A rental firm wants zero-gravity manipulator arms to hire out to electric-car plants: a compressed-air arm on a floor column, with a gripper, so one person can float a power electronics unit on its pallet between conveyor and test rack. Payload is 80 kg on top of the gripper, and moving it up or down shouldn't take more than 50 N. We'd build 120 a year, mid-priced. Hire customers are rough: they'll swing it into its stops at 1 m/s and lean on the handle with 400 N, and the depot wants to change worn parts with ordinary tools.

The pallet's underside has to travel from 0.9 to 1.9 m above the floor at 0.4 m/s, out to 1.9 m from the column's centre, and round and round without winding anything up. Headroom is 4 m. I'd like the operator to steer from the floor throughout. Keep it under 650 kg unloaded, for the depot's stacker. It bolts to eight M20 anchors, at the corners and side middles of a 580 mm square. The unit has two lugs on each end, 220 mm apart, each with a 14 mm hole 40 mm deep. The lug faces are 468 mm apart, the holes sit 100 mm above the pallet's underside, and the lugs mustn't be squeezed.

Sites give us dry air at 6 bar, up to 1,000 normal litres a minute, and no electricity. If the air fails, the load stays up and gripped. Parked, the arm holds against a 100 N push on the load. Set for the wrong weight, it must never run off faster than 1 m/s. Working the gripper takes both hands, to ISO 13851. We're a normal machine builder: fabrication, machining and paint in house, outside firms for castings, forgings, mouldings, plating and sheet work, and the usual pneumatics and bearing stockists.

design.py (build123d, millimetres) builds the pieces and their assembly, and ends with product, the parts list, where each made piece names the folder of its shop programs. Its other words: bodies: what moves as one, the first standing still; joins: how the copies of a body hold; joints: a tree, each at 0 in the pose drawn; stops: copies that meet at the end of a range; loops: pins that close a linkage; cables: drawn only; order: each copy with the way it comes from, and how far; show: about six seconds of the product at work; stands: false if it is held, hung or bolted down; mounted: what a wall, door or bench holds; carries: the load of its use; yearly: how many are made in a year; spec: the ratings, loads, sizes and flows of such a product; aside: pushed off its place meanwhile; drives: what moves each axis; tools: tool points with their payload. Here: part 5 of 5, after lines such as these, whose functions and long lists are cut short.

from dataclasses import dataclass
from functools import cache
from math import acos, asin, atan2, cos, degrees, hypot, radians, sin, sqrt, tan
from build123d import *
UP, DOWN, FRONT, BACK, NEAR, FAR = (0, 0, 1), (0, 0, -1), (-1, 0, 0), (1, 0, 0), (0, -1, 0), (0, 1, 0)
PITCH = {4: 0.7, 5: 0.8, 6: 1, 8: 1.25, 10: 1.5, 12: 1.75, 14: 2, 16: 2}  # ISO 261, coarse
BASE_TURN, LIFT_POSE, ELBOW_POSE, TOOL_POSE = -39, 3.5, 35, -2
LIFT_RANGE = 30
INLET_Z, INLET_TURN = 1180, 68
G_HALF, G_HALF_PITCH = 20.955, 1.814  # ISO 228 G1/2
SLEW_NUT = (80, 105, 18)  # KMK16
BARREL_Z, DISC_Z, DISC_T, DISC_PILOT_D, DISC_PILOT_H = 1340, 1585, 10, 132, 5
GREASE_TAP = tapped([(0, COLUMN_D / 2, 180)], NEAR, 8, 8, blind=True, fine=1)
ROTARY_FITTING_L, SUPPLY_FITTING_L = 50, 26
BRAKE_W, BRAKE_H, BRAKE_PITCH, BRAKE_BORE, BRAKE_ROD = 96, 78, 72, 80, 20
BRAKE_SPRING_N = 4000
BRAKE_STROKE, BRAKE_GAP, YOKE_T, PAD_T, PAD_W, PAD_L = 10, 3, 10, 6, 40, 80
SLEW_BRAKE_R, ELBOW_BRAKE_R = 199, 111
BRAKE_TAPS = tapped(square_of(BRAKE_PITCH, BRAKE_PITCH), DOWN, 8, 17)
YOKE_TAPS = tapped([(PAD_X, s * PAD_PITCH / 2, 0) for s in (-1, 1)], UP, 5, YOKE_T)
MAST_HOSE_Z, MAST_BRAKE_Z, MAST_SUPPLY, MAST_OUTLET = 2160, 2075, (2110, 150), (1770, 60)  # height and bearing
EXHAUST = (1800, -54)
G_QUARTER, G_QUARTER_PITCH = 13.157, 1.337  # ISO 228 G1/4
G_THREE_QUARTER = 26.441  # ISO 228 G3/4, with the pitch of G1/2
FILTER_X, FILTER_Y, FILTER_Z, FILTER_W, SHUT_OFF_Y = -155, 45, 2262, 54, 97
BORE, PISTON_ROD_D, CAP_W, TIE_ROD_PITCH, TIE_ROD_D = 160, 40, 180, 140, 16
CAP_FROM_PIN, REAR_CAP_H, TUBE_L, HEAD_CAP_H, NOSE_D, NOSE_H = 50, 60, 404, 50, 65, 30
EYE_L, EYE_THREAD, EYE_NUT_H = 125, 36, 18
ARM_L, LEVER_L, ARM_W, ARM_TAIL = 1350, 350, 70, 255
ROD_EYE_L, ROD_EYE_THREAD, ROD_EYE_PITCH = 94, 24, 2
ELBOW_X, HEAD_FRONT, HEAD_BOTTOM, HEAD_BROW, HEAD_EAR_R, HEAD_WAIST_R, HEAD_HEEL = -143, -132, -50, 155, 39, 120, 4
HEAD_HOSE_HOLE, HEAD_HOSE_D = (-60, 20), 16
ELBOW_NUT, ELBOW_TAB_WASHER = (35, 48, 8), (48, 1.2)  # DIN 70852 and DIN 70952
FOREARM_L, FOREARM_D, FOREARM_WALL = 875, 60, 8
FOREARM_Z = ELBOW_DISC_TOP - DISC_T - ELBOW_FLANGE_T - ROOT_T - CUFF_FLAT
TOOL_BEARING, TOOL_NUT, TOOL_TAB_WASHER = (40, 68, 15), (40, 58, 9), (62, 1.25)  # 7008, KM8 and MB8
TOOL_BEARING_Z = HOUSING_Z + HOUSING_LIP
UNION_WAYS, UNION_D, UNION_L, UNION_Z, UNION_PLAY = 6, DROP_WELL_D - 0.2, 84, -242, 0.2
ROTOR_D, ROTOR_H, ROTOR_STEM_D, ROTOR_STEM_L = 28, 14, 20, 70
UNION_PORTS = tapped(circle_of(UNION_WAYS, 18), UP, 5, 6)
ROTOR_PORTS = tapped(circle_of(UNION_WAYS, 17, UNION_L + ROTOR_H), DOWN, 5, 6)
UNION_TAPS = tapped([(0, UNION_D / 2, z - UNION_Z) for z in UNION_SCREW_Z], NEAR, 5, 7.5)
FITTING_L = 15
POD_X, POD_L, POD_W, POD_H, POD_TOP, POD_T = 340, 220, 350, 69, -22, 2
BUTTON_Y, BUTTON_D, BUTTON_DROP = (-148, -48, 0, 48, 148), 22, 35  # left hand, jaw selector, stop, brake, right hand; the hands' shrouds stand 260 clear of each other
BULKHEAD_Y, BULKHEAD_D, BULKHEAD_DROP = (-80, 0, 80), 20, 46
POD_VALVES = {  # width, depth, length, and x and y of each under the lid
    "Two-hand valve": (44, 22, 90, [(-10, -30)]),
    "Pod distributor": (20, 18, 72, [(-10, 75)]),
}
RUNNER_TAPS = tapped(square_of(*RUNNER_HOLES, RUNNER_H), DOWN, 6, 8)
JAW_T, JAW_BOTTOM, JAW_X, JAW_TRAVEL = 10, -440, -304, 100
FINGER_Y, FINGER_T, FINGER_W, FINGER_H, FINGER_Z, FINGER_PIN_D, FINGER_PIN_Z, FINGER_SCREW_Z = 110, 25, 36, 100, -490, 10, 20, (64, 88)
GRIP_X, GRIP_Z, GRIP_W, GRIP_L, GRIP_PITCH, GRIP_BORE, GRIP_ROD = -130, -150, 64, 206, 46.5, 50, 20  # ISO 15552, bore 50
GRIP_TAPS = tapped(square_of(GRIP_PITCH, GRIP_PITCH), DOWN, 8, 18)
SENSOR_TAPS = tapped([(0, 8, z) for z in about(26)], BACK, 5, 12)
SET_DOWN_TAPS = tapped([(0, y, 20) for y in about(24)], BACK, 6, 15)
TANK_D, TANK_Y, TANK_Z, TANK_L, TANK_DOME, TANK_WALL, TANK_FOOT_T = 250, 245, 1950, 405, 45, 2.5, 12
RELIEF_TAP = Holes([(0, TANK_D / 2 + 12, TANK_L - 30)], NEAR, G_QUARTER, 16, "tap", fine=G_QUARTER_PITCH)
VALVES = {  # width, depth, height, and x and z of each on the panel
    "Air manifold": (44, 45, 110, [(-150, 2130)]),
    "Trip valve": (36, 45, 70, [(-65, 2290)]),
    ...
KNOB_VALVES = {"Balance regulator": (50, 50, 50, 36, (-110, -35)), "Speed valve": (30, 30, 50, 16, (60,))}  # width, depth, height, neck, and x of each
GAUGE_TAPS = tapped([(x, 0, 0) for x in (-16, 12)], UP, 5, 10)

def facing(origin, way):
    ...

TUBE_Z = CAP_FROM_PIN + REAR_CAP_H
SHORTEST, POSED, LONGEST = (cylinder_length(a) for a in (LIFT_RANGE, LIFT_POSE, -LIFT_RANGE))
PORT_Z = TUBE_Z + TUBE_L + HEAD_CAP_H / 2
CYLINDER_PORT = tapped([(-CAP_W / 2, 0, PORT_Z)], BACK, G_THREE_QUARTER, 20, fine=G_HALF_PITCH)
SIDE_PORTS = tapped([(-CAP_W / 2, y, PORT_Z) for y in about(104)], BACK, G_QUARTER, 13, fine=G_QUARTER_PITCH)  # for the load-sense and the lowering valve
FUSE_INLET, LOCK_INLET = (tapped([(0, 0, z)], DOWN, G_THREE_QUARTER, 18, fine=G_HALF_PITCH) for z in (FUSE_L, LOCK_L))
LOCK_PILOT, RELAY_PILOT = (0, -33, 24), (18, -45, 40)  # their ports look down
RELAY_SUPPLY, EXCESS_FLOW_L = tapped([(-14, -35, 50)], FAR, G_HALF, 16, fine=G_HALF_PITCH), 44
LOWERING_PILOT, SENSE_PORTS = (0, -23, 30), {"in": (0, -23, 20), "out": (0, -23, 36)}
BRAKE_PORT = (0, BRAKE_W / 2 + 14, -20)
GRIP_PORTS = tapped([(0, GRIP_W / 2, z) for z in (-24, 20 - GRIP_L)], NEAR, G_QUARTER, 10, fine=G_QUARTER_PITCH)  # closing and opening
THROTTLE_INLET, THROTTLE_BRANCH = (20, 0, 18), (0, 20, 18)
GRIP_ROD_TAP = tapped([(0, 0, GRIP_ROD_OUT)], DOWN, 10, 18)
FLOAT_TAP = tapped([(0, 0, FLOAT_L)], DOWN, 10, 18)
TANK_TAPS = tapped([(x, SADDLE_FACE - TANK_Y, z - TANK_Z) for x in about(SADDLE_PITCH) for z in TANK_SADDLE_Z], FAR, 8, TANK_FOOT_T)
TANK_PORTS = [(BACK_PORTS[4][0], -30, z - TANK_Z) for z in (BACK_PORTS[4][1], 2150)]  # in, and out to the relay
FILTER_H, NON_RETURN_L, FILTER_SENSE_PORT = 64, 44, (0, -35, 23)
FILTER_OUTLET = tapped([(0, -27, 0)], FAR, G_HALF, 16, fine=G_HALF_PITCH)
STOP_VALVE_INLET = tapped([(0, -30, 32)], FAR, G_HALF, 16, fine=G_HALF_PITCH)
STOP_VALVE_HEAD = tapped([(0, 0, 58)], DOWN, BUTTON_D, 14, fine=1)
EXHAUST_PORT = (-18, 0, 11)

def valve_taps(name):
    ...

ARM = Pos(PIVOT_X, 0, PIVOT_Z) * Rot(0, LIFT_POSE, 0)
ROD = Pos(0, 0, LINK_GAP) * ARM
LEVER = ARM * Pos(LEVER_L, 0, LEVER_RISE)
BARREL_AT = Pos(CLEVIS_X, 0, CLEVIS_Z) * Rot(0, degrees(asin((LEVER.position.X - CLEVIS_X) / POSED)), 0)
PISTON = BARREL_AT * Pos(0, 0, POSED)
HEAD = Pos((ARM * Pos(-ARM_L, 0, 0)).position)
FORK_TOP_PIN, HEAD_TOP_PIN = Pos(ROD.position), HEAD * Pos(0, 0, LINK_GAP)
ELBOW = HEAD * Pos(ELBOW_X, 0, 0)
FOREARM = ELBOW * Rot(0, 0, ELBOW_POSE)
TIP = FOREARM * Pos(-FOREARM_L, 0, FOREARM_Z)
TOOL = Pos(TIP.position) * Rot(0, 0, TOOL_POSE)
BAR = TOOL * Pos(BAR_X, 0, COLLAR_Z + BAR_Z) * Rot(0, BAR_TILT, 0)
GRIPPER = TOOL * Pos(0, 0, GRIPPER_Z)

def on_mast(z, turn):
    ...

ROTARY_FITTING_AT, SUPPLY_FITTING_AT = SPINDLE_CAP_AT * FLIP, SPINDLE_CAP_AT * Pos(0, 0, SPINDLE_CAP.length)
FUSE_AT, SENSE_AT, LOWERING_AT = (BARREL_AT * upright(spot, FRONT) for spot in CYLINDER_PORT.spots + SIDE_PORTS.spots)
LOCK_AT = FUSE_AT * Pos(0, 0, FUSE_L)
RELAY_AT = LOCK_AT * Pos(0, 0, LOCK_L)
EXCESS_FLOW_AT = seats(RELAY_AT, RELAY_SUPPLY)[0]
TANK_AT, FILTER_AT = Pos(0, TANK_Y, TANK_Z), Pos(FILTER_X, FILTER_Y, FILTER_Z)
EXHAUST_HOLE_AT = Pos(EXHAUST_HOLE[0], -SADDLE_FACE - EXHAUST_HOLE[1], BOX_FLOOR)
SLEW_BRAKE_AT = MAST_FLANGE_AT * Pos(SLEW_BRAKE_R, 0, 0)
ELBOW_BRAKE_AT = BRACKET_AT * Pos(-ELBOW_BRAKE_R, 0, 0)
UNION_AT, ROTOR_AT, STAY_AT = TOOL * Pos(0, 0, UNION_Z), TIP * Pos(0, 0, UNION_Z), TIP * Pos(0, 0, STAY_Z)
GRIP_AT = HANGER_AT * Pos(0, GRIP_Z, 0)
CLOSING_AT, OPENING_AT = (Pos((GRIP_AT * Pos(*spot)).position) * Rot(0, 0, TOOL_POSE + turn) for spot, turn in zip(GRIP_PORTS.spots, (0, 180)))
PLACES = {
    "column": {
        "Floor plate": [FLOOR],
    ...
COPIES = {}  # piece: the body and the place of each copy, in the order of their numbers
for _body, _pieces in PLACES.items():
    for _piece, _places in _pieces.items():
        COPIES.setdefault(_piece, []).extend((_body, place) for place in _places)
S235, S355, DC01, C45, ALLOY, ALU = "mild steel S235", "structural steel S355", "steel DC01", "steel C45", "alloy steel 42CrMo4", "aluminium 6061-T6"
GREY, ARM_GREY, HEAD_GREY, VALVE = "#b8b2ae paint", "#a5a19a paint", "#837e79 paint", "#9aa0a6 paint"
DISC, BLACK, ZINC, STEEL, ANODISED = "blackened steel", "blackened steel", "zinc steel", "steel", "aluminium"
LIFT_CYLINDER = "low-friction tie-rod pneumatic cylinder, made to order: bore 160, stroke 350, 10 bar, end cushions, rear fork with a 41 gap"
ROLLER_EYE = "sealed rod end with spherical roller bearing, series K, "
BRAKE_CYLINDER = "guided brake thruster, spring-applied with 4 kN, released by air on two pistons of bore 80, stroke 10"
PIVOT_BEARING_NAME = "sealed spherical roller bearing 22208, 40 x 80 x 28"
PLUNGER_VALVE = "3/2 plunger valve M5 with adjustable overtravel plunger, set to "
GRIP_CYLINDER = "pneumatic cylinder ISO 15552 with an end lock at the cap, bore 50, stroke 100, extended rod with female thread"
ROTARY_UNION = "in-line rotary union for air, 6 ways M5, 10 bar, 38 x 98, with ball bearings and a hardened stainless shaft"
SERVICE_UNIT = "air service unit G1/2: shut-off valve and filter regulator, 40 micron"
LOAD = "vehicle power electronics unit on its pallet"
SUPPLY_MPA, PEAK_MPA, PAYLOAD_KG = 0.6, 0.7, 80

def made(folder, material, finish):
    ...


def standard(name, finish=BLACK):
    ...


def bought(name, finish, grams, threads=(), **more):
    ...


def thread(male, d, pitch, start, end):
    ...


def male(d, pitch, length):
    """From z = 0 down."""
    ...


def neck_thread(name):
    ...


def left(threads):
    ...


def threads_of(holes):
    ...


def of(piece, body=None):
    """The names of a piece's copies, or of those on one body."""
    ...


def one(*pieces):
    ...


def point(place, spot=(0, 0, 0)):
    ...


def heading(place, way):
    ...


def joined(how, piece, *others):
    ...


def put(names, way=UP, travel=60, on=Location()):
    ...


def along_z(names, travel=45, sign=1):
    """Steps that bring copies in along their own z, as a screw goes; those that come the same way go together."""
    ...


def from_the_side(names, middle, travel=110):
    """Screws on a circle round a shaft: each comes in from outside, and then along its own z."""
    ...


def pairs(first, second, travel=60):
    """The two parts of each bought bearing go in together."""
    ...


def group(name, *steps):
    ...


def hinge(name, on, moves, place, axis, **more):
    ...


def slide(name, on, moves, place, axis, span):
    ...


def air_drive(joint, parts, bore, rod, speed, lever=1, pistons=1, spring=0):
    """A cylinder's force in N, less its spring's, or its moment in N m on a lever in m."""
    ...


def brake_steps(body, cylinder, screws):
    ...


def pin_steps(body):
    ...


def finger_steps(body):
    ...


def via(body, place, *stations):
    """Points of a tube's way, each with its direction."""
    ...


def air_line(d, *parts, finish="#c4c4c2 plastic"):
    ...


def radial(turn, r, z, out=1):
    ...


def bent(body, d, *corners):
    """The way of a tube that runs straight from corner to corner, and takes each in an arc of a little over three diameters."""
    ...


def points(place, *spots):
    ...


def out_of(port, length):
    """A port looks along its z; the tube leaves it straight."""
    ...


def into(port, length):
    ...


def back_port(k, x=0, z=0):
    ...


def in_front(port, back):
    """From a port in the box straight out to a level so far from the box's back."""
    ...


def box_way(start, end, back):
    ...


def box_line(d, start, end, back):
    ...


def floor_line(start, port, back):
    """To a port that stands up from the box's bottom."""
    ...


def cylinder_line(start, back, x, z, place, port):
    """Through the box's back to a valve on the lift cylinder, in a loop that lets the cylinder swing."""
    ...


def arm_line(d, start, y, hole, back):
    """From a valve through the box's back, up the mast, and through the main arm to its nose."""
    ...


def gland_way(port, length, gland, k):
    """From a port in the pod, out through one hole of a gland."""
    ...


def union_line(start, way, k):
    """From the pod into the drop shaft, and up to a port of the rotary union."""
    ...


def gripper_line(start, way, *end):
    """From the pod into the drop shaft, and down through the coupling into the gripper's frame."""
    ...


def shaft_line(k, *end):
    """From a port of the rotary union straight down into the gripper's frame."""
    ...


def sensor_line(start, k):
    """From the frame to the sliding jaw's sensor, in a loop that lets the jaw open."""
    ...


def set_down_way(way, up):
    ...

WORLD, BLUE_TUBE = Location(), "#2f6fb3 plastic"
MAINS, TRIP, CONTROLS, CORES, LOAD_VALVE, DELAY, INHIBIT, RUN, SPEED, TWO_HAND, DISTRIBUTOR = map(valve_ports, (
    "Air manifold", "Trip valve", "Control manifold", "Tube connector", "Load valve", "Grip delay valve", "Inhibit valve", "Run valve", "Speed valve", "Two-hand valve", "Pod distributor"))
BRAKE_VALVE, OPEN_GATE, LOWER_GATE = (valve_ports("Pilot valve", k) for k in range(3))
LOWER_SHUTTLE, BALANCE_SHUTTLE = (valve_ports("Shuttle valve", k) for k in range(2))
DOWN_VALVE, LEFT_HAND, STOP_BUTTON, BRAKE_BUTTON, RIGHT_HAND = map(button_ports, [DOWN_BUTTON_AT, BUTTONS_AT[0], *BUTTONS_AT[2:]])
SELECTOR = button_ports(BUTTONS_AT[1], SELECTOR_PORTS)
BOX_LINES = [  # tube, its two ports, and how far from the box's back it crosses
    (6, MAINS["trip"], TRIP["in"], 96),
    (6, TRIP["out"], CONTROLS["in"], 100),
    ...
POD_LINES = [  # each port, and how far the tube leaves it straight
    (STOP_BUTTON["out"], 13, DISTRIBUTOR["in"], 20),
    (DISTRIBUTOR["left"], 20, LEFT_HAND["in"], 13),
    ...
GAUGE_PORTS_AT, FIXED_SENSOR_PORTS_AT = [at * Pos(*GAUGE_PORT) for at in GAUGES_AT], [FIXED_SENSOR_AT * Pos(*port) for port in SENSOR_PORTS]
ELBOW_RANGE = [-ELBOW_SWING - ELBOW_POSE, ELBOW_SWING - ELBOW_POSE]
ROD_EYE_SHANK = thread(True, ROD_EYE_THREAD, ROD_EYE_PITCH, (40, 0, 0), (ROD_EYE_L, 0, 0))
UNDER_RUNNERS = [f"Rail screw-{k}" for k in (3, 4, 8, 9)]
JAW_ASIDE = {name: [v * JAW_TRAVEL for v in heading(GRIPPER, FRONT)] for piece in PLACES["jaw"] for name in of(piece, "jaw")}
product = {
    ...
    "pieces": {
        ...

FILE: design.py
        "Elbow disc": made("elbow_disc", S355, "grey steel"),
        "Forearm tube": made("forearm_tube", S355, ARM_GREY),
        "Forearm cuff": made("forearm_cuff", S355, ARM_GREY),
        "Root plate": made("root_plate", S355, ARM_GREY),
        "Swivel lid": made("swivel_lid", S355, ARM_GREY),
        "Swivel housing": made("swivel_housing", ALU, "#8f8d88 paint"),
        "Drop shaft": made("drop_shaft", S355, GREY),
        "Union stay": made("union_stay", C45, ZINC),
        "Coupling plate": made("coupling_plate", S355, GREY),
        "Coupling rocker": made("coupling_rocker", C45, ZINC),
        "Collar body": made("collar_body", ALU, "#8f8d88 paint"),
        "Collar cap": made("collar_cap", ALU, "#8f8d88 paint"),
        "Handlebar axle": made("handlebar_axle", S355, ZINC),
        "Cross tube": made("cross_tube", ALU, ANODISED),
        "Grip tube": made("grip_tube", ALU, ANODISED),
        "Corner block": made("corner_block", ALU, ANODISED),
        "Pod clamp": made("pod_clamp", ALU, ANODISED),
        "Pod strap": made("pod_strap", DC01, ARM_GREY),
        "Pod lid": made("pod_lid", DC01, ARM_GREY),
        "Pod tray": made("pod_tray", DC01, ARM_GREY),
        "Frame top": made("frame_top", S235, ARM_GREY),
        "Frame bar": made("frame_bar", S235, ARM_GREY),
        "Frame bottom": made("frame_bottom", S235, ARM_GREY),
        "Fixed jaw": made("fixed_jaw", S235, ARM_GREY),
        "Fixed brace": made("fixed_brace", S235, ARM_GREY),
        "Cylinder hanger": made("cylinder_hanger", S235, ARM_GREY),
        "Sliding jaw": made("sliding_jaw", S235, ARM_GREY),
        "Sliding brace": made("sliding_brace", S235, ARM_GREY),
        "Jaw strip": made("jaw_strip", S235, ARM_GREY),
        "Jaw finger": made("jaw_finger", C45, BLACK),
        "Finger pad": made("finger_pad", "acetal (POM)", "black plastic"),
        "Slew cup": bought("tapered roller bearing 32016, 80 x 125 x 29", STEEL, 420),
        "Slew cone": bought("tapered roller bearing 32016, 80 x 125 x 29", STEEL, 850),
        "Nose cup": bought("tapered roller bearing 32908, 40 x 62 x 15", STEEL, 45),
        "Nose cone": bought("tapered roller bearing 32908, 40 x 62 x 15", STEEL, 115),
        "Lower elbow cup": bought("tapered roller bearing 32910, 50 x 72 x 15", STEEL, 52),
        "Lower elbow cone": bought("tapered roller bearing 32910, 50 x 72 x 15", STEEL, 135),
        "Upper elbow cup": bought("tapered roller bearing 32907, 35 x 55 x 14", STEEL, 36),
        "Upper elbow cone": bought("tapered roller bearing 32907, 35 x 55 x 14", STEEL, 85),
        "Tool outer ring": bought("angular contact ball bearing 7008-2RS, 40 x 68 x 15", STEEL, 120),
        "Tool inner ring": bought("angular contact ball bearing 7008-2RS, 40 x 68 x 15", STEEL, 70),
        "Slew seal": bought("lip seal DIN 3760 100 x 125 x 12", "black rubber", 60, material="rubber NBR"),
        "Elbow seal": bought("lip seal DIN 3760 60 x 72 x 8", "black rubber", 14, material="rubber NBR"),
        "Slew nut": bought("shaft lock nut KMK16 M80 x 2 with locking insert", STEEL, 440, [thread(False, SLEW_NUT[0], 2, (0, 0, 0), (0, 0, SLEW_NUT[2]))]),
        "Elbow nut": bought("slotted round nut DIN 70852 M35 x 1.5", STEEL, 48, [thread(False, ELBOW_NUT[0], 1.5, (0, 0, 0), (0, 0, ELBOW_NUT[2]))]),
        "Elbow tab washer": bought("tab washer DIN 70952 A35", STEEL, 8),
        "Tool nut": bought("shaft lock nut KM8 M40 x 1.5", STEEL, 85, [thread(False, TOOL_NUT[0], 1.5, (0, 0, 0), (0, 0, TOOL_NUT[2]))]),
        "Tool tab washer": bought("tab washer MB8", STEEL, 13),
        "Pivot outer ring": bought(PIVOT_BEARING_NAME, STEEL, 400),
        "Pivot inner ring": bought(PIVOT_BEARING_NAME, STEEL, 180),
        "Stop buffer": bought("polyurethane tube spring 20.5 x 50 x 50, 90 Shore A", "black rubber", 98, material="TPU"),
        "Grease nipple": bought("grease nipple DIN 71412 A M8 x 1", ZINC, 4, [male(GREASE_TAP.d, GREASE_TAP.pitch, 5.5)]),
        "Clevis bush": bought("sintered bronze bush ISO 2795 30 x 38 x 40", "bronze", 115, material="sintered bronze"),
        "Nose shim": bought("support washer DIN 988 S 40 x 50 x 2.5", STEEL, 14),
        "Nose felt": bought("oiled felt ring 48.5 x 74 x 3.2", "grey felt", 3, material="felt"),
        "Cylinder eye": bought(ROLLER_EYE + "bore 35, female M36 x 2", ZINC, 1550, [thread(False, EYE_THREAD, 2, (0, -EYE_L, 0), (0, 58 - EYE_L, 0))]),
        "Cylinder inner ring": bought(ROLLER_EYE + "bore 35, female M36 x 2", STEEL, 420),
        "Cylinder eye nut": bought("thin nut ISO 8675 M36 x 2", ZINC, 220, [thread(False, EYE_THREAD, 2, (0, 0, 0), (0, 0, EYE_NUT_H))]),
        "Levelling eye": bought(ROLLER_EYE + "bore 25, male M24 x 2", ZINC, 470, [ROD_EYE_SHANK]),
        "Levelling inner ring": bought(ROLLER_EYE + "bore 25, male M24 x 2", STEEL, 170),
        "Levelling nut": standard("ISO4035 M24x2"),
        "Left-hand eye": bought(ROLLER_EYE + "bore 25, male M24 x 2 left-hand", ZINC, 470, left([ROD_EYE_SHANK])),
        "Left-hand inner ring": bought(ROLLER_EYE + "bore 25, male M24 x 2 left-hand", STEEL, 170),
        "Left-hand nut": bought("thin nut ISO 8675 M24 x 2 left-hand", BLACK, 60, left([thread(False, ROD_EYE_THREAD, ROD_EYE_PITCH, (0, 0, 0), (0, 0, 12))])),
        "Guide rail": bought("linear ball guide HGH25HA with rail HGR25 x 280", STEEL, 900),
        "Guide runner": bought("linear ball guide HGH25HA with rail HGR25 x 280", "#a8929a paint", 690, threads_of(RUNNER_TAPS)),
        "Lift cylinder": bought(LIFT_CYLINDER, "#b3aca8 paint", 15500, threads_of(CYLINDER_PORT) + threads_of(SIDE_PORTS)),
        "Speed fuse": bought("one-way air fuse G3/4, shutting at 1,000 Nl/min outward, self-resetting", VALVE, 130, [male(G_THREE_QUARTER, G_HALF_PITCH, 16), *threads_of(FUSE_INLET)]),
        "Lock valve": bought("screw-in 2/2 blocking valve G3/4, shut both ways without its pilot, with manual exhaust", VALVE, 450, [male(G_THREE_QUARTER, G_HALF_PITCH, 16), *threads_of(LOCK_INLET)]),
        "Lowering valve": bought("screw-in air-piloted 2/2 seat valve G1/4, normally shut, with a 1.9 mm nozzle and silencer", VALVE, 90, [male(G_QUARTER, G_QUARTER_PITCH, 10)]),
        "Load-sense valve": bought("screw-in pneumatic threshold valve G1/4, adjustable, passing its signal under 3.1 bar", VALVE, 90, [male(G_QUARTER, G_QUARTER_PITCH, 10)]),
        "Piston rod": bought(LIFT_CYLINDER, "chrome", 8200, [thread(True, EYE_THREAD, 2, (0, 0, -EYE_L - EYE_NUT_H - 2), (0, 0, 70 - EYE_L - EYE_NUT_H))]),
        "Brake cylinder": bought(BRAKE_CYLINDER, "#55554f paint", 1700, threads_of(BRAKE_TAPS)),
        "Brake ram": bought(BRAKE_CYLINDER, "#55554f paint", 1100, threads_of(YOKE_TAPS)),
        "Brake pad": bought("moulded friction lining 80 x 40 x 6", "black plastic", 36, material="phenolic laminate"),
        "Grip cylinder": bought(GRIP_CYLINDER, "#45454a paint", 1400, threads_of(GRIP_TAPS) + threads_of(GRIP_PORTS)),
        "Grip piston": bought(GRIP_CYLINDER, "chrome", 900, threads_of(GRIP_ROD_TAP)),
        "Grip throttle": bought("screw-in one-way flow control valve G1/4, meter-in, with a branch on its inlet", VALVE, 45, [male(G_QUARTER, G_QUARTER_PITCH, 8)]),
        "Floating joint": bought("floating joint M10 for a piston rod, 2 mm and 4 degrees", ZINC, 190, [male(10, PITCH[10], 14), *threads_of(FLOAT_TAP)]),
        "Air tank": bought("air receiver 22 l, 10 bar, with feet and drain", "#8a8288 paint", 9500, threads_of(TANK_TAPS) + threads_of(RELIEF_TAP)),
        "Relief valve": bought("safety relief valve G1/4, 8 bar", "brass", 55, [male(G_QUARTER, G_QUARTER_PITCH, 10)]),
        "Sleeve grommet": bought("sleeve grommet for a 20 mm hole", "#c4c4c2 plastic", 1, material="rubber EPDM"),
        "Cover washer": bought("self-adhesive rubber washer 5.5 x 12 x 2", "black rubber", 0.2, material="rubber EPDM"),
        "Forearm plug": bought("ribbed tube plug for a 44 mm bore", "black rubber", 8, material="TPE"),
        "Handlebar plug": bought("ribbed tube plug for an 18 mm bore", "black rubber", 2, material="TPE"),
        "Grommet": bought("grommet for a 25 mm hole", "black rubber", 3, material="rubber EPDM"),
        "Box grommet": bought("sleeve grommet for a 25 mm hole, 21 long", "black rubber", 4, material="rubber EPDM"),
        "Filter regulator": bought(SERVICE_UNIT, "#6f747a paint", 620, threads_of(FILTER_OUTLET)),
        "Non-return valve": bought("non-return valve G1/2 with push-in outlet for 12 mm tube", VALVE, 70, [male(G_HALF, G_HALF_PITCH, 12)]),
        "Filter bowl": bought(SERVICE_UNIT, "#b9d8ee plastic", 60),
        "Valve knob": bought(SERVICE_UNIT, "black plastic", 30),
        "Inlet fitting": bought("quick coupling plug G1/2", "brass", 70, [male(G_HALF, G_HALF_PITCH, 14)]),
        "Rotary fitting": bought("rotary push-in fitting G1/2 with ball bearings, for 12 mm tube", "brass", 110, [male(G_HALF, G_HALF_PITCH, 12)]),
        "Supply fitting": bought("push-in fitting G1/2 for 12 mm tube", "brass", 45, [male(G_HALF, G_HALF_PITCH, 12)]),
        "Stop valve": bought("3/2 shut-off and dump valve G1/2 for a 22 mm head, with silencer and push-in tail for 12 mm tube", VALVE, 420,
                             [male(G_HALF, G_HALF_PITCH, 20), *threads_of(STOP_VALVE_INLET), *threads_of(STOP_VALVE_HEAD)]),
        "Exhaust valve": bought("hand exhaust valve G1/4 with silencer", "#77777a paint", 70, [male(G_QUARTER, G_QUARTER_PITCH, 14)]),
        "Exhaust silencer": bought("hand exhaust valve G1/4 with silencer", "brass", 25),
        "Air manifold": bought("air distributor G1/2, seven ways", VALVE, 280),
        "Trip valve": bought("air-piloted 3/2 pressure sequence valve G1/4, venting under 5 bar", VALVE, 230),
        "Control manifold": bought("air distributor G1/8, four ways", VALVE, 90),
        "Run valve": bought("air-piloted 3/2 time delay valve G1/8, opening after 2 s and venting at once", VALVE, 230),
        "Inhibit valve": bought("air-piloted 3/2 valve G1/4, normally open, spring return", VALVE, 210),
        "Load valve": bought("air-piloted 5/2 impulse valve G1/8 with detent", VALVE, 240),
        "Grip delay valve": bought("3/2 time delay valve M5, opening after 0.5 s and venting at once", VALVE, 80),
        "Speed valve": bought("one-way flow control valve for 4 mm tube, with a panel neck M16 x 1.5", VALVE, 120, [neck_thread("Speed valve")]),
        "Speed valve nut": standard("ISO4035 M16x1.5", ZINC),
        "Pressure gauge": bought("pressure gauge 40 mm, 10 bar, on a foot", VALVE, 130, threads_of(GAUGE_TAPS)),
        "Balance regulator": bought("precision pressure regulator with backflow, for 4 mm tube, 0.1 to 8 bar, with a panel neck M36 x 1.5", VALVE, 420, [neck_thread("Balance regulator")]),
        "Regulator nut": bought("panel nut M36 x 1.5", ZINC, 45, [thread(False, KNOB_VALVES["Balance regulator"][3], 1.5, (0, 0, 0), (0, 0, 8))]),
        "Pilot valve": bought("air-piloted 3/2 valve G1/4, normally shut, spring return", VALVE, 210),
        "Shuttle valve": bought("shuttle valve G1/8", VALVE, 80),
        "Tube connector": bought("multi-tube connector, six ways", VALVE, 130),
        "Pilot relay": bought("pilot relay (volume booster) G3/4, with silencer and a check valve in its inlet", VALVE, 1100, [male(G_THREE_QUARTER, G_HALF_PITCH, 14), *threads_of(RELAY_SUPPLY)]),
        "Excess-flow valve": bought("excess-flow valve G1/2 with push-in inlet for 12 mm tube, shutting at 1,000 Nl/min, self-resetting", VALVE, 90, [male(G_HALF, G_HALF_PITCH, 12)]),
        "Union body": bought(ROTARY_UNION, ANODISED, 190, threads_of(UNION_PORTS) + threads_of(UNION_TAPS)),
        "Union rotor": bought(ROTARY_UNION, STEEL, 200, threads_of(ROTOR_PORTS)),
        "Union fitting": bought("push-in fitting M5 with hexagon socket, for 4 mm tube", STEEL, 3, [male(5, PITCH[5], 4)]),
        "Push button": bought("shrouded push button head 22 mm, spring return", "black plastic", 24, [male(BUTTON_D, 1, 14)]),
        "Jaw selector": bought("selector head 22 mm, two latching positions", "black plastic", 22, [male(BUTTON_D, 1, 14)]),
        "Brake button": bought("latching push-push button head 22 mm", "black plastic", 20, [male(BUTTON_D, 1, 14)]),
        "Stop button": bought("latching mushroom stop button head 22 mm", "#c0281e plastic", 30, [male(BUTTON_D, 1, 14)]),
        "Button valve": bought("3/2 panel valve for a 22 mm head", "black plastic", 45, [thread(False, BUTTON_D, 1, (0, 0, 0), (0, 0, -14))]),
        "Selector valve": bought("5/2 panel valve for a 22 mm head", "black plastic", 60, [thread(False, BUTTON_D, 1, (0, 0, 0), (0, 0, -14))]),
        "Tube gland": bought("cable gland M20 x 1.5 with an insert for four 4 mm tubes", "#55554f paint", 30, [male(BULKHEAD_D, 1.5, 12)]),
        "Gland nut": standard("ISO4035 M20x1.5", ZINC),
        "Two-hand valve": bought("pneumatic two-hand control valve M5, ISO 13851 type IIIA", VALVE, 150, threads_of(valve_taps("Two-hand valve"))),
        "Pod distributor": bought("air distributor M5, four ways", VALVE, 60, threads_of(valve_taps("Pod distributor"))),
        "Part sensor": bought(PLUNGER_VALVE + "72 mm", "#55554f paint", 130, threads_of(SENSOR_TAPS)),
        "Fixed jaw sensor": bought(PLUNGER_VALVE + "42 mm", "#55554f paint", 120, threads_of(SENSOR_TAPS)),
        "Set-down valve": bought("3/2 roller lever valve M5, normally shut", "#55554f paint", 70, threads_of(SET_DOWN_TAPS)),
        "Pod pillar": bought("hexagon spacer M5 x 65", ZINC, 18, [thread(False, 5, 0.8, (0, 0, 0), (0, 0, POD_H - 2 * POD_T))]),
        "Panel spacer": bought("spacer sleeve 8.4 x 16 x 15", ZINC, 16),
        "Clinch nut": standard("CLINCH M6", ZINC),
        "Valve nut": standard("CLINCH M5", ZINC),
        "Cover stud": standard("STUD M6x10", ZINC),
        "Thumb screw": bought("knurled thumb screw DIN 464 M6 x 10", ZINC, 28, [male(6, 1, 10)]),
        "Foot screw": bought("countersunk socket screw ISO 10642 M16 x 35", BLACK, 70, [thread(True, 16, 2, (0, 0, -8.8), (0, 0, -35))]),
        "Jack screw": standard("ISO4026 M16x20"),
        "Flange screw": standard("ISO4762 M12x20"),
        "Slew disc screw": standard("ISO10642 M8x20"),
        "Spindle cap screw": standard("ISO4762 M6x20"),
        "Unit screw": standard("ISO4762 M14x30"),
        "Pin screw": standard("ISO10642 M10x25"),
        "Cover screw": standard("ISO7380 M5x12", ZINC),
        "Slew brake screw": standard("ISO4762 M8x25"),
        "Tank screw": standard("ISO4762 M8x30"),
        "Filter screw": standard("ISO4762 M6x65"),
        "Valve screw": standard("ISO7380 M5x10", ZINC),
        "Gauge screw": standard("ISO7380 M5x10", ZINC),
        "Box screw": standard("ISO4762 M8x30"),
        "Pad screw": standard("ISO10642 M5x12"),
        "Sleeve set screw": standard("ISO4026 M6x10"),
        "Head dowel": bought("hardened dowel pin ISO 8734 10 x 24", STEEL, 15),
        "Head screw": standard("ISO4762 M10x16 class 12.9 with thread lock"),  # 80 Nm; the plates lie on block and brace bare and dry
        "Nose pin screw": standard("ISO10642 M10x25"),
        "Cap screw": standard("ISO10642 M5x16"),
        "Elbow brake screw": standard("ISO4762 M8x20"),
        "Elbow disc screw": standard("ISO10642 M10x35"),
        "Disc pin": bought("slotted spring pin ISO 8752 12 x 30", BLACK, 17, material="spring steel"),
        "Stay set screw": standard("ISO4026 M4x4"),
        "Union screw": standard("ISO10642 M5x12"),
        "Housing screw": standard("ISO4762 M8x35"),
        "Collar screw": standard("ISO4762 M8x25"),
        "Axle screw": standard("ISO4762 M8x50"),
        "Corner screw": standard("ISO10642 M8x45"),
        "Spring pin": bought("slotted spring pin ISO 8752 8 x 45", BLACK, 10, material="spring steel"),
        "Clamp set screw": standard("ISO4026 M5x5"),
        "Strap screw": standard("ISO7380 M5x10", ZINC),
        "Lid screw": standard("ISO7380 M5x12", ZINC),
        "Tray screw": standard("ISO7380 M5x10", ZINC),
        "Pod valve screw": standard("ISO7380 M5x10", ZINC),
        "Rocker screw": standard("ISO4762 M10x25"),
        "Levelling stud": standard("ROD M12x120", ZINC),
        "Stud nut": standard("ISO4032 M12", ZINC),
        "Grip cylinder screw": standard("ISO4762 M8x25"),
        "Sensor screw": standard("ISO10642 M5x20"),
        "Set-down screw": standard("ISO4762 M6x25"),
        "Set-down washer": bought("hardened clamping washer DIN 6340 6.4 x 17 x 3", ZINC, 5),
        "Rail screw": standard("ISO4762 M6x20"),
        "Runner screw": standard("ISO4762 M6x14"),
        "Grip rod screw": standard("ISO10642 M10x25"),
        "Finger screw": standard("ISO10642 M8x20"),
        "Finger pad screw": standard("ISO10642 M4x10"),
        "Finger pin": bought("hardened and ground dowel pin 10 m6 x 60 with a long tapered nose", STEEL, 32),
        "Load housing": bought(LOAD, "#b08c88 paint", 24000, prop=True),
        "Load lid": bought(LOAD, "#7fbf78 paint", 3500, prop=True),
        "Load cover": bought(LOAD, "#9a78bb plastic", 4000, prop=True),
        "Load plug": bought(LOAD, "#8cb98a plastic", 100, prop=True),
        "Pallet deck": bought(LOAD, "#bf9c98 paint", 17000, prop=True),
        "Pallet skid": bought(LOAD, "#a083ac paint", 7000, prop=True),
    },
    "bodies": {body: [name for piece in pieces for name in of(piece, body)] for body, pieces in PLACES.items()},
    # The welds are MAG. Pin screws, set screws, union screws and all screws in the handlebar are set with threadlocker.
    "joins": [
        *joined("weld", "Column tube", "Foot plate", "Column flange", "Gusset"), *joined("weld", "Foot plate", "Gusset"),
        *joined("weld", "Slew barrel", "Flange ring-1"), *joined("press", "Slew barrel", "Slew cup", "Slew seal"),
        *joined("weld", "Slew hub", "Flange ring-2"), *joined("press", "Slew spindle", "Slew hub"),
        *joined("weld", "Mast tube", "Mast flange", "Mast rib", "Box saddle", "Tank saddle", "Filter bracket", "Fork base"),
        *joined("weld", "Mast flange", "Mast rib", "Clevis lug"), *joined("press", "Clevis lug", "Clevis bush"),
        *joined("weld", "Fork base", "Fork cheek"), *joined("weld", "Fork tie", "Fork cheek"), *[[a, b, "press"] for a, b in zip(of("Pivot housing"), of("Pivot outer ring"))],
        *joined("press", "Valve panel", "Clinch nut", "Valve nut"), *joined("press", "Box cover", "Cover stud"), *joined("press", "Box body", "Box grommet", *of("Sleeve grommet", "mast")),
        *joined("weld", "Arm tube", "Pivot sleeve", "Nose boss", "Lever plate", "Arm end plate"), *joined("press", "Nose boss", "Nose cup"),
        *joined("weld", "Levelling tube", "Threaded end", "Left-hand end"),
        *joined("weld", "Elbow barrel", "Elbow block", "Brake bracket", "Elbow striker"), *joined("press", "Elbow barrel", "Lower elbow cup", "Upper elbow cup", "Elbow seal"),
        *joined("press", "Elbow block", "Head dowel"), *joined("weld", "Elbow striker", "Stop ear"), *joined("press", "Elbow spindle", "Disc pin"),
        *joined("weld", "Forearm tube", "Forearm cuff"), *joined("weld", "Root plate", "Forearm cuff-1"), *joined("weld", "Swivel lid", "Forearm cuff-2"),
        *joined("press", "Drop shaft", "Tool inner ring"), *joined("weld", "Drop shaft", "Coupling plate"),
        *joined("press", "Arm tube", *of("Sleeve grommet", "main arm")), *joined("press", "Drop shaft", *of("Sleeve grommet", "tool")), *joined("press", "Forearm tube", "Forearm plug"),
        *joined("press", "Handlebar axle", "Handlebar plug-1", "Handlebar plug-2"), *joined("press", "Cross tube", "Handlebar plug-3", "Handlebar plug-4"),
        *joined("clamp", "Drop shaft", "Collar body", "Collar cap"), *joined("clamp", "Handlebar axle", "Collar body", *of("Corner block")[::2]), *joined("clamp", "Cross tube", *of("Corner block")[1::2]),
        *joined("clamp", "Grip tube-1", *of("Corner block")[:2]), *joined("clamp", "Grip tube-2", *of("Corner block")[2:]),
        *[[a, b, "press"] for a, b in zip(2 * of("Collar body") + of("Corner block"), of("Spring pin"))],
        *joined("weld", "Frame top", "Frame bar"), *joined("weld", "Frame bottom", "Frame bar", "Fixed jaw", "Fixed brace", "Cylinder hanger"), *joined("weld", "Fixed jaw", "Fixed brace"),
        *joined("weld", "Sliding jaw", "Jaw strip", "Sliding brace"), *[[a, b, "weld"] for a, b in zip(of("Jaw strip"), of("Sliding brace"))],
        *[[a, b, "press"] for a, b in zip(of("Jaw finger"), of("Finger pin"))],
    ],
    # Slew, elbow and tool turn swing freely by hand; the first two are parked by their spring brakes, with 300 and 195 N m, which are drawn released
    "joints": [
        hinge("slew", "column", "mast", Pos(0, 0, DISC_Z), UP, holds_by="hand"),
        hinge("lift", "mast", "main arm", ARM, FAR, range=[-LIFT_RANGE - LIFT_POSE, LIFT_RANGE - LIFT_POSE]),
        hinge("levelling rod", "mast", "levelling rod", ROD, FAR),
        hinge("head", "main arm", "head", HEAD, FAR),
        hinge("clevis", "mast", "cylinder", BARREL_AT, FAR),
        slide("stroke", "cylinder", "piston", PISTON, UP, [SHORTEST - POSED, LONGEST - POSED]),
        hinge("elbow", "head", "forearm", ELBOW, UP, range=ELBOW_RANGE, holds_by="hand"),
        hinge("tool turn", "forearm", "tool", TIP * Pos(0, 0, TOOL_BEARING_Z), UP, holds_by="hand"),
        slide("jaw", "tool", "jaw", GRIP_AT, UP, [0, JAW_TRAVEL]),
        slide("slew brake", "mast", "slew brake", SLEW_BRAKE_AT, DOWN, [0, BRAKE_GAP]),
        slide("elbow brake", "head", "elbow brake", ELBOW_BRAKE_AT, DOWN, [0, BRAKE_GAP]),
    ],
    "loops": [
        {"between": ["levelling rod", "head"], "at": point(HEAD_TOP_PIN), "axis": list(FAR)},
        {"between": ["piston", "main arm"], "at": point(LEVER), "axis": list(FAR)},
    ],
    "stops": [
        *[{"joint": "elbow", "at": end, "between": one("Stop collar", "Elbow disc")} for end in ELBOW_RANGE],
        *[{"joint": "jaw", "at": end, "between": one("Grip piston", "Grip cylinder")} for end in (0, JAW_TRAVEL)],
        *[{"joint": brake, "at": 0, "between": [f"Brake ram-{k}", f"Brake cylinder-{k}"]} for k, brake in ((1, "slew brake"), (2, "elbow brake"))],
        {"joint": "slew brake", "at": BRAKE_GAP, "between": one("Brake pad-1", "Slew disc")},
        {"joint": "elbow brake", "at": BRAKE_GAP, "between": one("Brake pad-2", "Elbow disc")},
    ],
    "drives": [
        air_drive("lift", ("Lift cylinder", "Piston rod"), BORE, PISTON_ROD_D, 20, lever=LEVER_L / 1000),  # with the arm level; the moments of cylinder and load both fall with the cosine of the lift
        air_drive("jaw", ("Grip cylinder", "Grip piston"), GRIP_BORE, GRIP_ROD, 100),
        air_drive("slew brake", ("Brake cylinder-1", "Brake ram-1"), BRAKE_BORE, BRAKE_ROD, 50, pistons=2, spring=BRAKE_SPRING_N),
        air_drive("elbow brake", ("Brake cylinder-2", "Brake ram-2"), BRAKE_BORE, BRAKE_ROD, 50, pistons=2, spring=BRAKE_SPRING_N),
    ],
    "tools": [{"on": "Frame top-1", "at": point(GRIPPER, (0, 0, FINGER_Z + FINGER_PIN_Z)), "payload_kg": PAYLOAD_KG}],

    # The machine runs on air alone: one rail of 0.6 MPa, 120 Nl/min on average and 800 while lifting, and no electric part.
    # Supply, 12 mm: inlet and stop valve on the column, rotary fitting, shut-off valve, filter regulator, non-return valve, air manifold, tank with its relief valve. The exhaust valve vents it by hand.
    # Trip valve: it senses the filter's outlet, and under 0.5 MPa vents the control manifold, which feeds pod, brake valve and run valve. The column's stop trips it too.
    # Balance: the empty regulator (0.3 MPa), or the loaded one (0.46 MPa) behind the load valve, pilots the relay through a shuttle and the speed valve, which slows a rising pressure.
    #   It draws on the tank, so no stop or trip lowers it, and the relay stands at the cylinder's pressure whenever the lock valve shuts or opens.
    # Lift: speed fuse, lock valve and relay are screwed into the cylinder's port, with no hose between. The lock valve has a full-pressure pilot of its own, from the run valve.
    #   The speed fuse stops an arm that falls, and the excess-flow valve in the relay's inlet one that flies up.
    # Six cores, 12 mm, through arm, elbow spindle, forearm and rotary union: supply and open go out; run, release, gripped and standing come back. They are drawn as one tube
    # Run: the pod has air, and neither its stop nor its brake button is in. It releases both brakes, and 2 s later opens the lock valve. When it goes, lock valve and brakes shut at once.
    # Jaw: it moves only while both hands hold the shrouded buttons, pressed within 0.5 s; the selector says grip or release. Let go or stopped, its cylinder is vented and the jaw
    #   can be pushed back, and it never starts by itself. Once it is shut, the cylinder's end lock holds it without air.
    # Gripped: the closing air, through the plungers on both jaws in series, for 0.5 s. It sets the load valve, whose detent keeps the loaded balance with no signal at all.
    # Release while the load valve is set gives lower: the inhibit valve shuts the lock valve, and the lowering valve lets the arm down at 0.1 m/s, as long as the buttons are held.
    #   The down button under the box, fed by run, gives lower too, and fetches an arm that has floated out of reach.
    # Standing: release, through the set-down valve (its roller is lifted) and the load-sense valve (the cylinder carries no load). It alone resets the load valve.
    # Open: release while the load valve is reset. It draws the end lock and opens the jaw. So a lost signal neither lowers the balance nor opens the jaw.
    "cables": [
        air_line(12, via("column", WORLD, radial(INLET_TURN, 69, INLET_Z, -1), ((0, 0, INLET_Z + 69), UP)), via("column", ROTARY_FITTING_AT, ((0, 0, ROTARY_FITTING_L), DOWN))),
        air_line(12, via("mast", SUPPLY_FITTING_AT, ((0, 0, SUPPLY_FITTING_L), UP)),
                 via("mast", WORLD, ((0, 0, MAST_SUPPLY[0] - 70), UP), radial(MAST_SUPPLY[1], 70, MAST_SUPPLY[0]), radial(MAST_SUPPLY[1], 100, MAST_SUPPLY[0]), ((FILTER_X, SHUT_OFF_Y, FILTER_Z - FILTER_H / 2 - 14), UP))),
        air_line(12, bent("mast", 12, *box_way(MAINS["in"], back_port(0), 120), point(COPIES["Non-return valve"][0][1], (0, 0, NON_RETURN_L)))),
        air_line(4, bent("mast", 4, *box_way(TRIP["pilot"], back_port(0, z=8), 96), point(back_port(0, z=8), (0, 0, -20)), *into(FILTER_AT * facing(FILTER_SENSE_PORT, NEAR), 45))),
        air_line(12, bent("mast", 12, *box_way(MAINS["tank"], back_port(4), 144), point(TANK_AT, TANK_PORTS[0]))),
        air_line(12, via("mast", TANK_AT, (TANK_PORTS[1], NEAR)), via("cylinder", RELAY_AT, (tuple(Vector(RELAY_SUPPLY.spots[0]) + Vector(-75, -106, 5)), BACK)),
                 via("cylinder", EXCESS_FLOW_AT, ((0, 0, EXCESS_FLOW_L), DOWN))),
        cylinder_line(SPEED["out"], 104, -6, 0, RELAY_AT, RELAY_PILOT),
        cylinder_line(RUN["out"], 108, -2, -5, LOCK_AT, LOCK_PILOT),
        cylinder_line(LOWER_SHUTTLE["branch"], 112, 4, -4, LOWERING_AT, LOWERING_PILOT),
        cylinder_line(CORES["standing"], 100, 5, 3, SENSE_AT, SENSE_PORTS["in"]),
        cylinder_line(LOAD_VALVE["reset"], 92, -1, 6, SENSE_AT, SENSE_PORTS["out"]),
        air_line(12, arm_line(12, CORES["cores"], -2.2, 1, 104),
                 via("head", HEAD, ((26, -3, 61), FRONT), ((-20, -3, 52), FRONT), ((-58, -2, 90), UP), ((-58, 0, 156), UP), ((-96, 0, 194), FRONT), ((ELBOW_X + 38, 0, 194), FRONT), ((ELBOW_X, 0, 156), DOWN)),
                 via("forearm", FOREARM, ((0, 0, FOREARM_Z + 32), DOWN), ((-38, 0, FOREARM_Z - 6), FRONT), ((38 - FOREARM_L, 0, FOREARM_Z + 3), FRONT), ((-FOREARM_L, 0, FOREARM_Z - 35), DOWN)),
                 via("forearm", ROTOR_AT, ((0, 0, UNION_L + ROTOR_H + FITTING_L), DOWN))),
        air_line(4, arm_line(4, BRAKE_VALVE["out"], 6, 2, 92), via("head", HEAD, ((-20, 8, 50), FRONT), ((HEAD_HOSE_HOLE[0], 42, HEAD_HOSE_HOLE[1]), FAR), ((HEAD_HOSE_HOLE[0], 66, HEAD_HOSE_HOLE[1]), FAR),
                                                           ((-80, 85, 20), FRONT), ((-232, 85, 15), FRONT)), via("head", ELBOW_BRAKE_AT, (BRAKE_PORT, NEAR))),
        air_line(4, bent("mast", 4, *box_way(BRAKE_VALVE["branch"], back_port(2, -5), 88)),
                 via("mast", WORLD, ((-5, -80, MAST_BRAKE_Z), FAR), ((-5, -55, MAST_BRAKE_Z - 25), DOWN), ((25, 0, 1850), (0.2, 0.5, -1)), radial(MAST_OUTLET[1], 80, MAST_OUTLET[0]),
                     radial(MAST_OUTLET[1], 100, MAST_OUTLET[0]), ((165, 160, 1715), (0.5, 0, -1)), ((SLEW_BRAKE_R, 110, 1672), NEAR)), via("mast", SLEW_BRAKE_AT, (BRAKE_PORT, NEAR))),
        air_line(6, bent("mast", 6, *in_front(MAINS["exhaust"], 124), *points(EXHAUST_HOLE_AT, (0, -75, 110), (0, 0, 90), (0, 0, -50)), *into(on_mast(*EXHAUST) * facing(EXHAUST_PORT, FRONT), 36))),
        *[box_line(*line) for line in BOX_LINES],
        floor_line(MAINS["gauge"], GAUGE_PORTS_AT[0], 88),
        floor_line(BALANCE_SHUTTLE["branch"], GAUGE_PORTS_AT[1], 76),
        floor_line(INHIBIT["branch"], DOWN_VALVE["in"], 88),
        floor_line(LOWER_SHUTTLE["second"], DOWN_VALVE["out"], 80),
        *[air_line(4, bent("tool", 4, *out_of(start, first), *into(end, last)), finish=BLUE_TUBE) for start, first, end, last in POD_LINES],
        union_line(gland_way(STOP_BUTTON["in"], 8, 1, 0), 0, 0),
        union_line(gland_way(BRAKE_BUTTON["out"], 40, 2, 0), 1, 1),
        union_line(gland_way(SELECTOR["release"], 20, 1, 2), 4, 5),
        gripper_line(gland_way(SELECTOR["grip"], 8, 0, 2), 3, *into(CLOSING_AT * facing(THROTTLE_INLET, BACK), 45)),
        gripper_line(gland_way(SELECTOR["branch"], 28, 0, 3), 2, *points(GRIPPER, (40, 42, -85), (40, 42, -190)), *set_down_way("in", 120)),
        shaft_line(2, *points(GRIPPER, (30, 48, -90), (30, 48, -200)), *set_down_way("out", 105)),
        shaft_line(3, *points(GRIPPER, (15, 42, -95), (15, 42, -210)), *into(FIXED_SENSOR_PORTS_AT[0], 95)),
        shaft_line(4, *into(OPENING_AT * facing(THROTTLE_INLET, BACK), 25)),
        sensor_line(out_of(CLOSING_AT * facing(THROTTLE_BRANCH, FAR), 30), 0),
        sensor_line([*out_of(FIXED_SENSOR_PORTS_AT[1], 125), point(GRIPPER, (-60, 56, -190))], 1),
    ],
    "order": [
        put(of("Floor plate")),
        group("column", put(of("Foot plate")), put(of("Column tube")), put(of("Gusset")), put(of("Column flange"))),
        put(["@column"]), *along_z(of("Foot screw") + of("Jack screw")), *along_z(of("Stop valve")), *along_z(of("Inlet fitting") + of("Stop button", "column")),
        group("hub", put(of("Slew hub")), put(["Flange ring-2"]), put(of("Slew spindle"), UP, 400)),
        group("slew unit", put(of("Slew barrel")), put(["Flange ring-1"], DOWN, 130), *pairs("Slew cup", "Slew cone"), *along_z(of("Slew seal"), sign=-1),
              put(of("Slew disc")), *along_z(of("Slew disc screw") + of("Grease nipple")),
              put(["@hub"], UP, 320), put(of("Seal sleeve"), DOWN), put(of("Slew nut"), DOWN)),
        put(["@slew unit"], UP, 160), *from_the_side(of("Flange screw", "column"), WORLD),
        group("spindle cap", put(of("Spindle cap")), *along_z(one("Rotary fitting", "Supply fitting"))), put(["@spindle cap"], UP, 80), *along_z(of("Spindle cap screw")),
        group("mast", put(of("Mast flange")), put(of("Mast tube")), put(of("Mast rib") + of("Clevis lug"), BACK), put(of("Box saddle"), NEAR), put(of("Tank saddle"), FAR),
              put(of("Filter bracket"), FRONT), put(of("Fork base")), put(of("Fork cheek")), put(of("Fork tie")), put(of("Clevis bush"), NEAR),
              *brake_steps("slew brake", "Brake cylinder-1", "Slew brake screw")),
        put(["@mast"]), *from_the_side(of("Flange screw", "mast"), WORLD),
        group("main arm", put(of("Arm tube")), *along_z(of("Pivot sleeve")), put(of("Nose boss"), FRONT, on=ARM), put(of("Arm end plate"), BACK, on=ARM),
              put(of("Lever plate"), BACK, 150, ARM), *pairs("Nose cup", "Nose cone")),
        put(["@main arm"], BACK, 1600, ARM), put(of("Main pin"), NEAR, 240), *along_z(of("Sleeve set screw")), *along_z(of("Sleeve grommet", "main arm"), 12),
        *[group(f"pivot {k + 1}", put([housing]), pairs("Pivot outer ring", "Pivot inner ring")[k]) for k, housing in enumerate(of("Pivot housing"))],
        *along_z(of("Pivot spacer")), put(["@pivot 1"], NEAR), put(["@pivot 2"], FAR), *along_z(of("Unit screw") + of("Rod washer", "main arm")), *along_z(of("Pin screw", "main arm")[:2]),
        group("cylinder", put(one("Lift cylinder", "Piston rod")), *along_z(one("Load-sense valve", "Lowering valve", "Speed fuse")), *along_z(of("Lock valve")), *along_z(of("Pilot relay")),
              *along_z(of("Excess-flow valve")), put(of("Cylinder eye nut"), UP, 80, PISTON), put(one("Cylinder eye", "Cylinder inner ring"), UP, 80, PISTON)),
        put(["@cylinder"], BACK, 200), put(of("Clevis pin"), NEAR, 100), *along_z(of("Rod washer", "cylinder")), *along_z(of("Pin screw", "cylinder")),
        put(of("Lever spacer")), put(of("Lever pin"), NEAR, 110), *along_z(of("Lever washer")), *along_z(of("Pin screw", "main arm")[2:]),
        *[group(f"eye {k}", put(one(end + " eye", end + " inner ring")), *along_z(one(end + " nut"), sign=-1)) for k, end in ((1, "Left-hand"), (2, "Levelling"))],
        group("levelling rod", put(of("Levelling tube")), *along_z(one("Threaded end", "Left-hand end")), put(["@eye 1"], BACK, on=ROD), put(["@eye 2"], FRONT, on=ROD)),
        put(["@levelling rod"], FRONT, 200, ROD), put(of("Rod spacer", "mast"), BACK, 130), *pin_steps("mast"),
        put(of("Nose pin"), NEAR, 120), *along_z(of("Nose shim")), *along_z(of("Nose felt")),
        group("elbow block", put(of("Elbow barrel")), put(of("Elbow block"), BACK), put(of("Brake bracket"), FRONT), put(of("Elbow striker"), FAR), *along_z(["Stop ear-1"], sign=-1), *along_z(["Stop ear-2"]),
              *along_z(of("Head dowel")), *pairs("Lower elbow cup", "Lower elbow cone"), *pairs("Upper elbow cup", "Upper elbow cone"), put(of("Elbow seal"), DOWN), *brake_steps("elbow brake", "Brake cylinder-2", "Elbow brake screw"),
              {"put": of("Far head plate"), "path": [[0, 10, 0], [250, 0, 0]]}, put(of("Head brace"), NEAR, 120), *along_z(of("Head screw")[6:]),
              put(of("Stop collar"), FAR, 100), put(of("Stop buffer"), FAR, 70), put(of("Stop rod"), FRONT, 180), *along_z(of("Rod washer", "head")[2:]), *along_z(of("Pin screw", "head")[2:])),
        put(["@elbow block"], FAR, 140), *along_z(["Nose pin screw-2"]),
        put(of("Near head plate"), NEAR), *along_z(["Nose pin screw-1"] + of("Head screw")[:6]),
        put(of("Rod spacer", "head")), *pin_steps("head"),
        group("forearm", put(of("Forearm tube")), put(["Forearm cuff-1"], BACK, 130, FOREARM), put(["Forearm cuff-2"], FRONT, 130, FOREARM), put(of("Root plate")), put(of("Swivel lid"), DOWN),
              put(of("Elbow spindle")), put(of("Elbow disc"), UP, 230), *along_z(of("Disc pin") + of("Elbow disc screw"))),
        put(["@forearm"], DOWN, 240), put(of("Elbow tab washer")), put(of("Elbow nut")), put(of("Elbow cap")), *along_z(of("Cap screw")),
        group("union", put(one("Union body", "Union rotor")), *along_z(of("Union fitting")), put(of("Union stay")), *along_z(of("Stay set screw"))),
        group("swivel", put(of("Drop shaft")), put(of("Coupling plate"), DOWN), put(of("Swivel housing"), UP, 70), *pairs("Tool outer ring", "Tool inner ring"), put(of("Tool tab washer")), put(of("Tool nut")),
              put(["@union"], DOWN, 420), *along_z(of("Union screw"))),
        put(["@swivel"], DOWN, 90), *from_the_side(of("Housing screw"), TIP), *along_z(of("Sleeve grommet", "tool") + of("Forearm plug")),
        *[group(f"grip {k}", put([f"Grip tube-{k}"]), put([f"Pod clamp-{2 * k - 1}"], FRONT, 260, BAR), put([f"Pod clamp-{2 * k}"], BACK, 140, BAR),
                put([f"Corner block-{2 * k - 1}"], FRONT, 70, BAR), put([f"Corner block-{2 * k}"], BACK, 70, BAR)) for k in (1, 2)],
        group("pod", put(of("Pod lid")), *along_z(of("Push button", "tool") + one("Jaw selector", "Brake button") + of("Stop button", "tool") + of("Tube gland")),
              *along_z(of("Button valve", "tool") + of("Selector valve"), 20, -1), *along_z(of("Gland nut"), 20),
              put([name for valve in POD_VALVES for name in of(valve)], DOWN, 70, BAR), *along_z(of("Pod valve screw")), put(of("Pod strap"), UP, on=BAR), put(of("Pod pillar"), DOWN, 70, BAR), *along_z(of("Lid screw")),
              put(of("Pod tray"), DOWN, 80, BAR), *along_z(of("Tray screw"))),
        group("handlebar", put(of("Collar body")), put(of("Handlebar axle"), NEAR, 270, BAR), put(["@grip 1"], NEAR, on=BAR), put(of("Cross tube"), FAR, on=BAR), put(["@grip 2"], FAR, on=BAR),
              *along_z(of("Spring pin"), 70), *along_z(of("Axle screw") + of("Corner screw") + of("Handlebar plug"), 60), put(["@pod"], DOWN, on=BAR), *along_z(of("Strap screw") + of("Clamp set screw"))),
        put(["@handlebar"], BACK, on=TOOL), put(of("Collar cap"), FRONT, on=TOOL), *along_z(of("Collar screw")),
        group("sliding jaw", put(of("Sliding jaw")), put(of("Jaw strip"), BACK, on=TOOL), put(of("Sliding brace"), DOWN),
              put(of("Jaw finger", "jaw"), BACK, on=TOOL), *along_z(of("Finger screw", "jaw")), *finger_steps("jaw"), put(of("Part sensor"), BACK, on=TOOL), *along_z(of("Sensor screw", "jaw"))),
        group("grip cylinder", put(one("Grip cylinder", "Grip piston")), *along_z(of("Grip throttle") + of("Floating joint"))),
        group("gripper", put(of("Frame top")), put(of("Frame bar"), DOWN), put(of("Frame bottom"), DOWN), put(one("Fixed jaw", "Cylinder hanger"), DOWN), put(of("Fixed brace"), DOWN),
              *pairs("Guide rail", "Guide runner"), *along_z([name for name in of("Rail screw") if name not in UNDER_RUNNERS]),
              {**put(UNDER_RUNNERS, DOWN), "aside": {name: [110 * v for v in heading(GRIPPER, FRONT)] for name in of("Guide runner")}},
              {"put": ["@grip cylinder"], "path": [[30 * v for v in heading(GRIPPER, BACK)], [0, 0, -400]]}, *along_z(of("Grip cylinder screw")),
              put(of("Jaw finger", "tool"), FRONT, on=TOOL), *along_z(of("Finger screw", "tool")), *finger_steps("tool"),
              put(one("Fixed jaw sensor", "Set-down valve"), FRONT, on=TOOL), *along_z(of("Sensor screw", "tool") + of("Set-down washer")), *along_z(of("Set-down screw")),
              put(["@sliding jaw"], DOWN, 120), *along_z(of("Runner screw") + of("Grip rod screw")),
              put(of("Coupling rocker")), *along_z(of("Rocker screw")), put(of("Levelling stud")), put(of("Stud nut")[:4], UP, 130), put(of("Stud nut")[4:8], UP, 70)),
        put(["@gripper"], DOWN), put(of("Stud nut")[8:]),
        *along_z(of("Grommet", "mast"), 12), put(of("Air tank"), FAR), *along_z(of("Tank screw") + of("Relief valve")),
        put(one("Filter regulator", "Filter bowl") + of("Valve knob"), FRONT), *along_z(of("Filter screw"), 70), *along_z(of("Non-return valve")),
        {**along_z(of("Exhaust valve"))[0], "put": one("Exhaust valve", "Exhaust silencer")},
        group("valve panel", put(of("Valve panel")), *along_z(of("Clinch nut") + of("Valve nut"), 10), put([name for valve in VALVES for name in of(valve)], NEAR, 100), *along_z(of("Valve screw"))),
        put(of("Box body"), NEAR), put(of("Panel spacer"), NEAR, 220), put(["@valve panel"], NEAR, 220), *along_z(of("Box screw") + of("Box grommet")), *along_z(of("Sleeve grommet", "mast"), 12, -1),
        {"put": [name for valve in KNOB_VALVES for name in of(valve)], "path": [[0, 0, 40], [0, -200, 0]]}, *along_z(of("Regulator nut") + of("Speed valve nut")),
        put(of("Pressure gauge"), NEAR, 120), *along_z(of("Gauge screw") + of("Push button", "mast")), *along_z(of("Button valve", "mast"), 20, -1),
        group("box cover", put(of("Box cover")), *along_z(of("Cover stud"), 12, -1)),
        {"put": ["@box cover"], "path": [[0, 0, 10], [0, -220, 0]]}, *along_z(of("Thumb screw")),
        *along_z(of("Cover washer")), *along_z(of("Fork cover"), 80), *along_z(of("Cover screw")),
        {"put": one("Load housing", "Load lid", "Load cover", "Pallet deck", "Pallet skid") + of("Load plug"), "path": [[47 * v for v in heading(GRIPPER, FRONT)], [0, 0, -320]], "aside": JAW_ASIDE},
    ],
    "show": [
        {"move": {"lift": -25}, "seconds": 1.2},
        {"move": {"jaw": JAW_TRAVEL}, "seconds": 0.4},
        {"move": {"jaw": 0}, "seconds": 0.4},
        {"move": {"lift": 18}, "seconds": 1.2},
        {"move": {"slew": 70, "elbow": -75, "tool turn": 90}, "seconds": 1.8},
        {"move": {"lift": -15}, "seconds": 1},
        {"move": {"slew brake": BRAKE_GAP, "elbow brake": BRAKE_GAP}, "seconds": 0.3},
        {"move": {"slew brake": 0, "elbow brake": 0}, "seconds": 0.2},
        {"move": {"slew": 0, "elbow": 0, "tool turn": 0, "lift": 0}, "seconds": 1.5},
    ],
    "stands": False,
    "mounted": ["Floor plate-1"],  # by eight M20 anchors, which belong to the floor
    "carries": [{"on": of("Finger pin"), "newtons": 10 * PAYLOAD_KG}],
    "spec": {
        "grams": 500000,
        "loads": [{"in": "Air tank-1", "bar": 10 * PEAK_MPA}, {"on": "Cross tube-1", "newtons": 400, "way": list(DOWN)}],
        "flows": [
            {"of": "air", "bar": 10 * SUPPLY_MPA, "in": point(TANK_AT * Pos(0, 4, 0), TANK_PORTS[0]), "out": [0, TANK_Y, TANK_Z + TANK_L / 2], "bore": 8},
            {"of": "air", "bar": 10 * SUPPLY_MPA, "in": point(BARREL_AT, (-66, 0, PORT_Z)), "out": point(BARREL_AT, (-50, 0, TUBE_Z + TUBE_L - 10)), "bore": 16},
        ],
    },
}
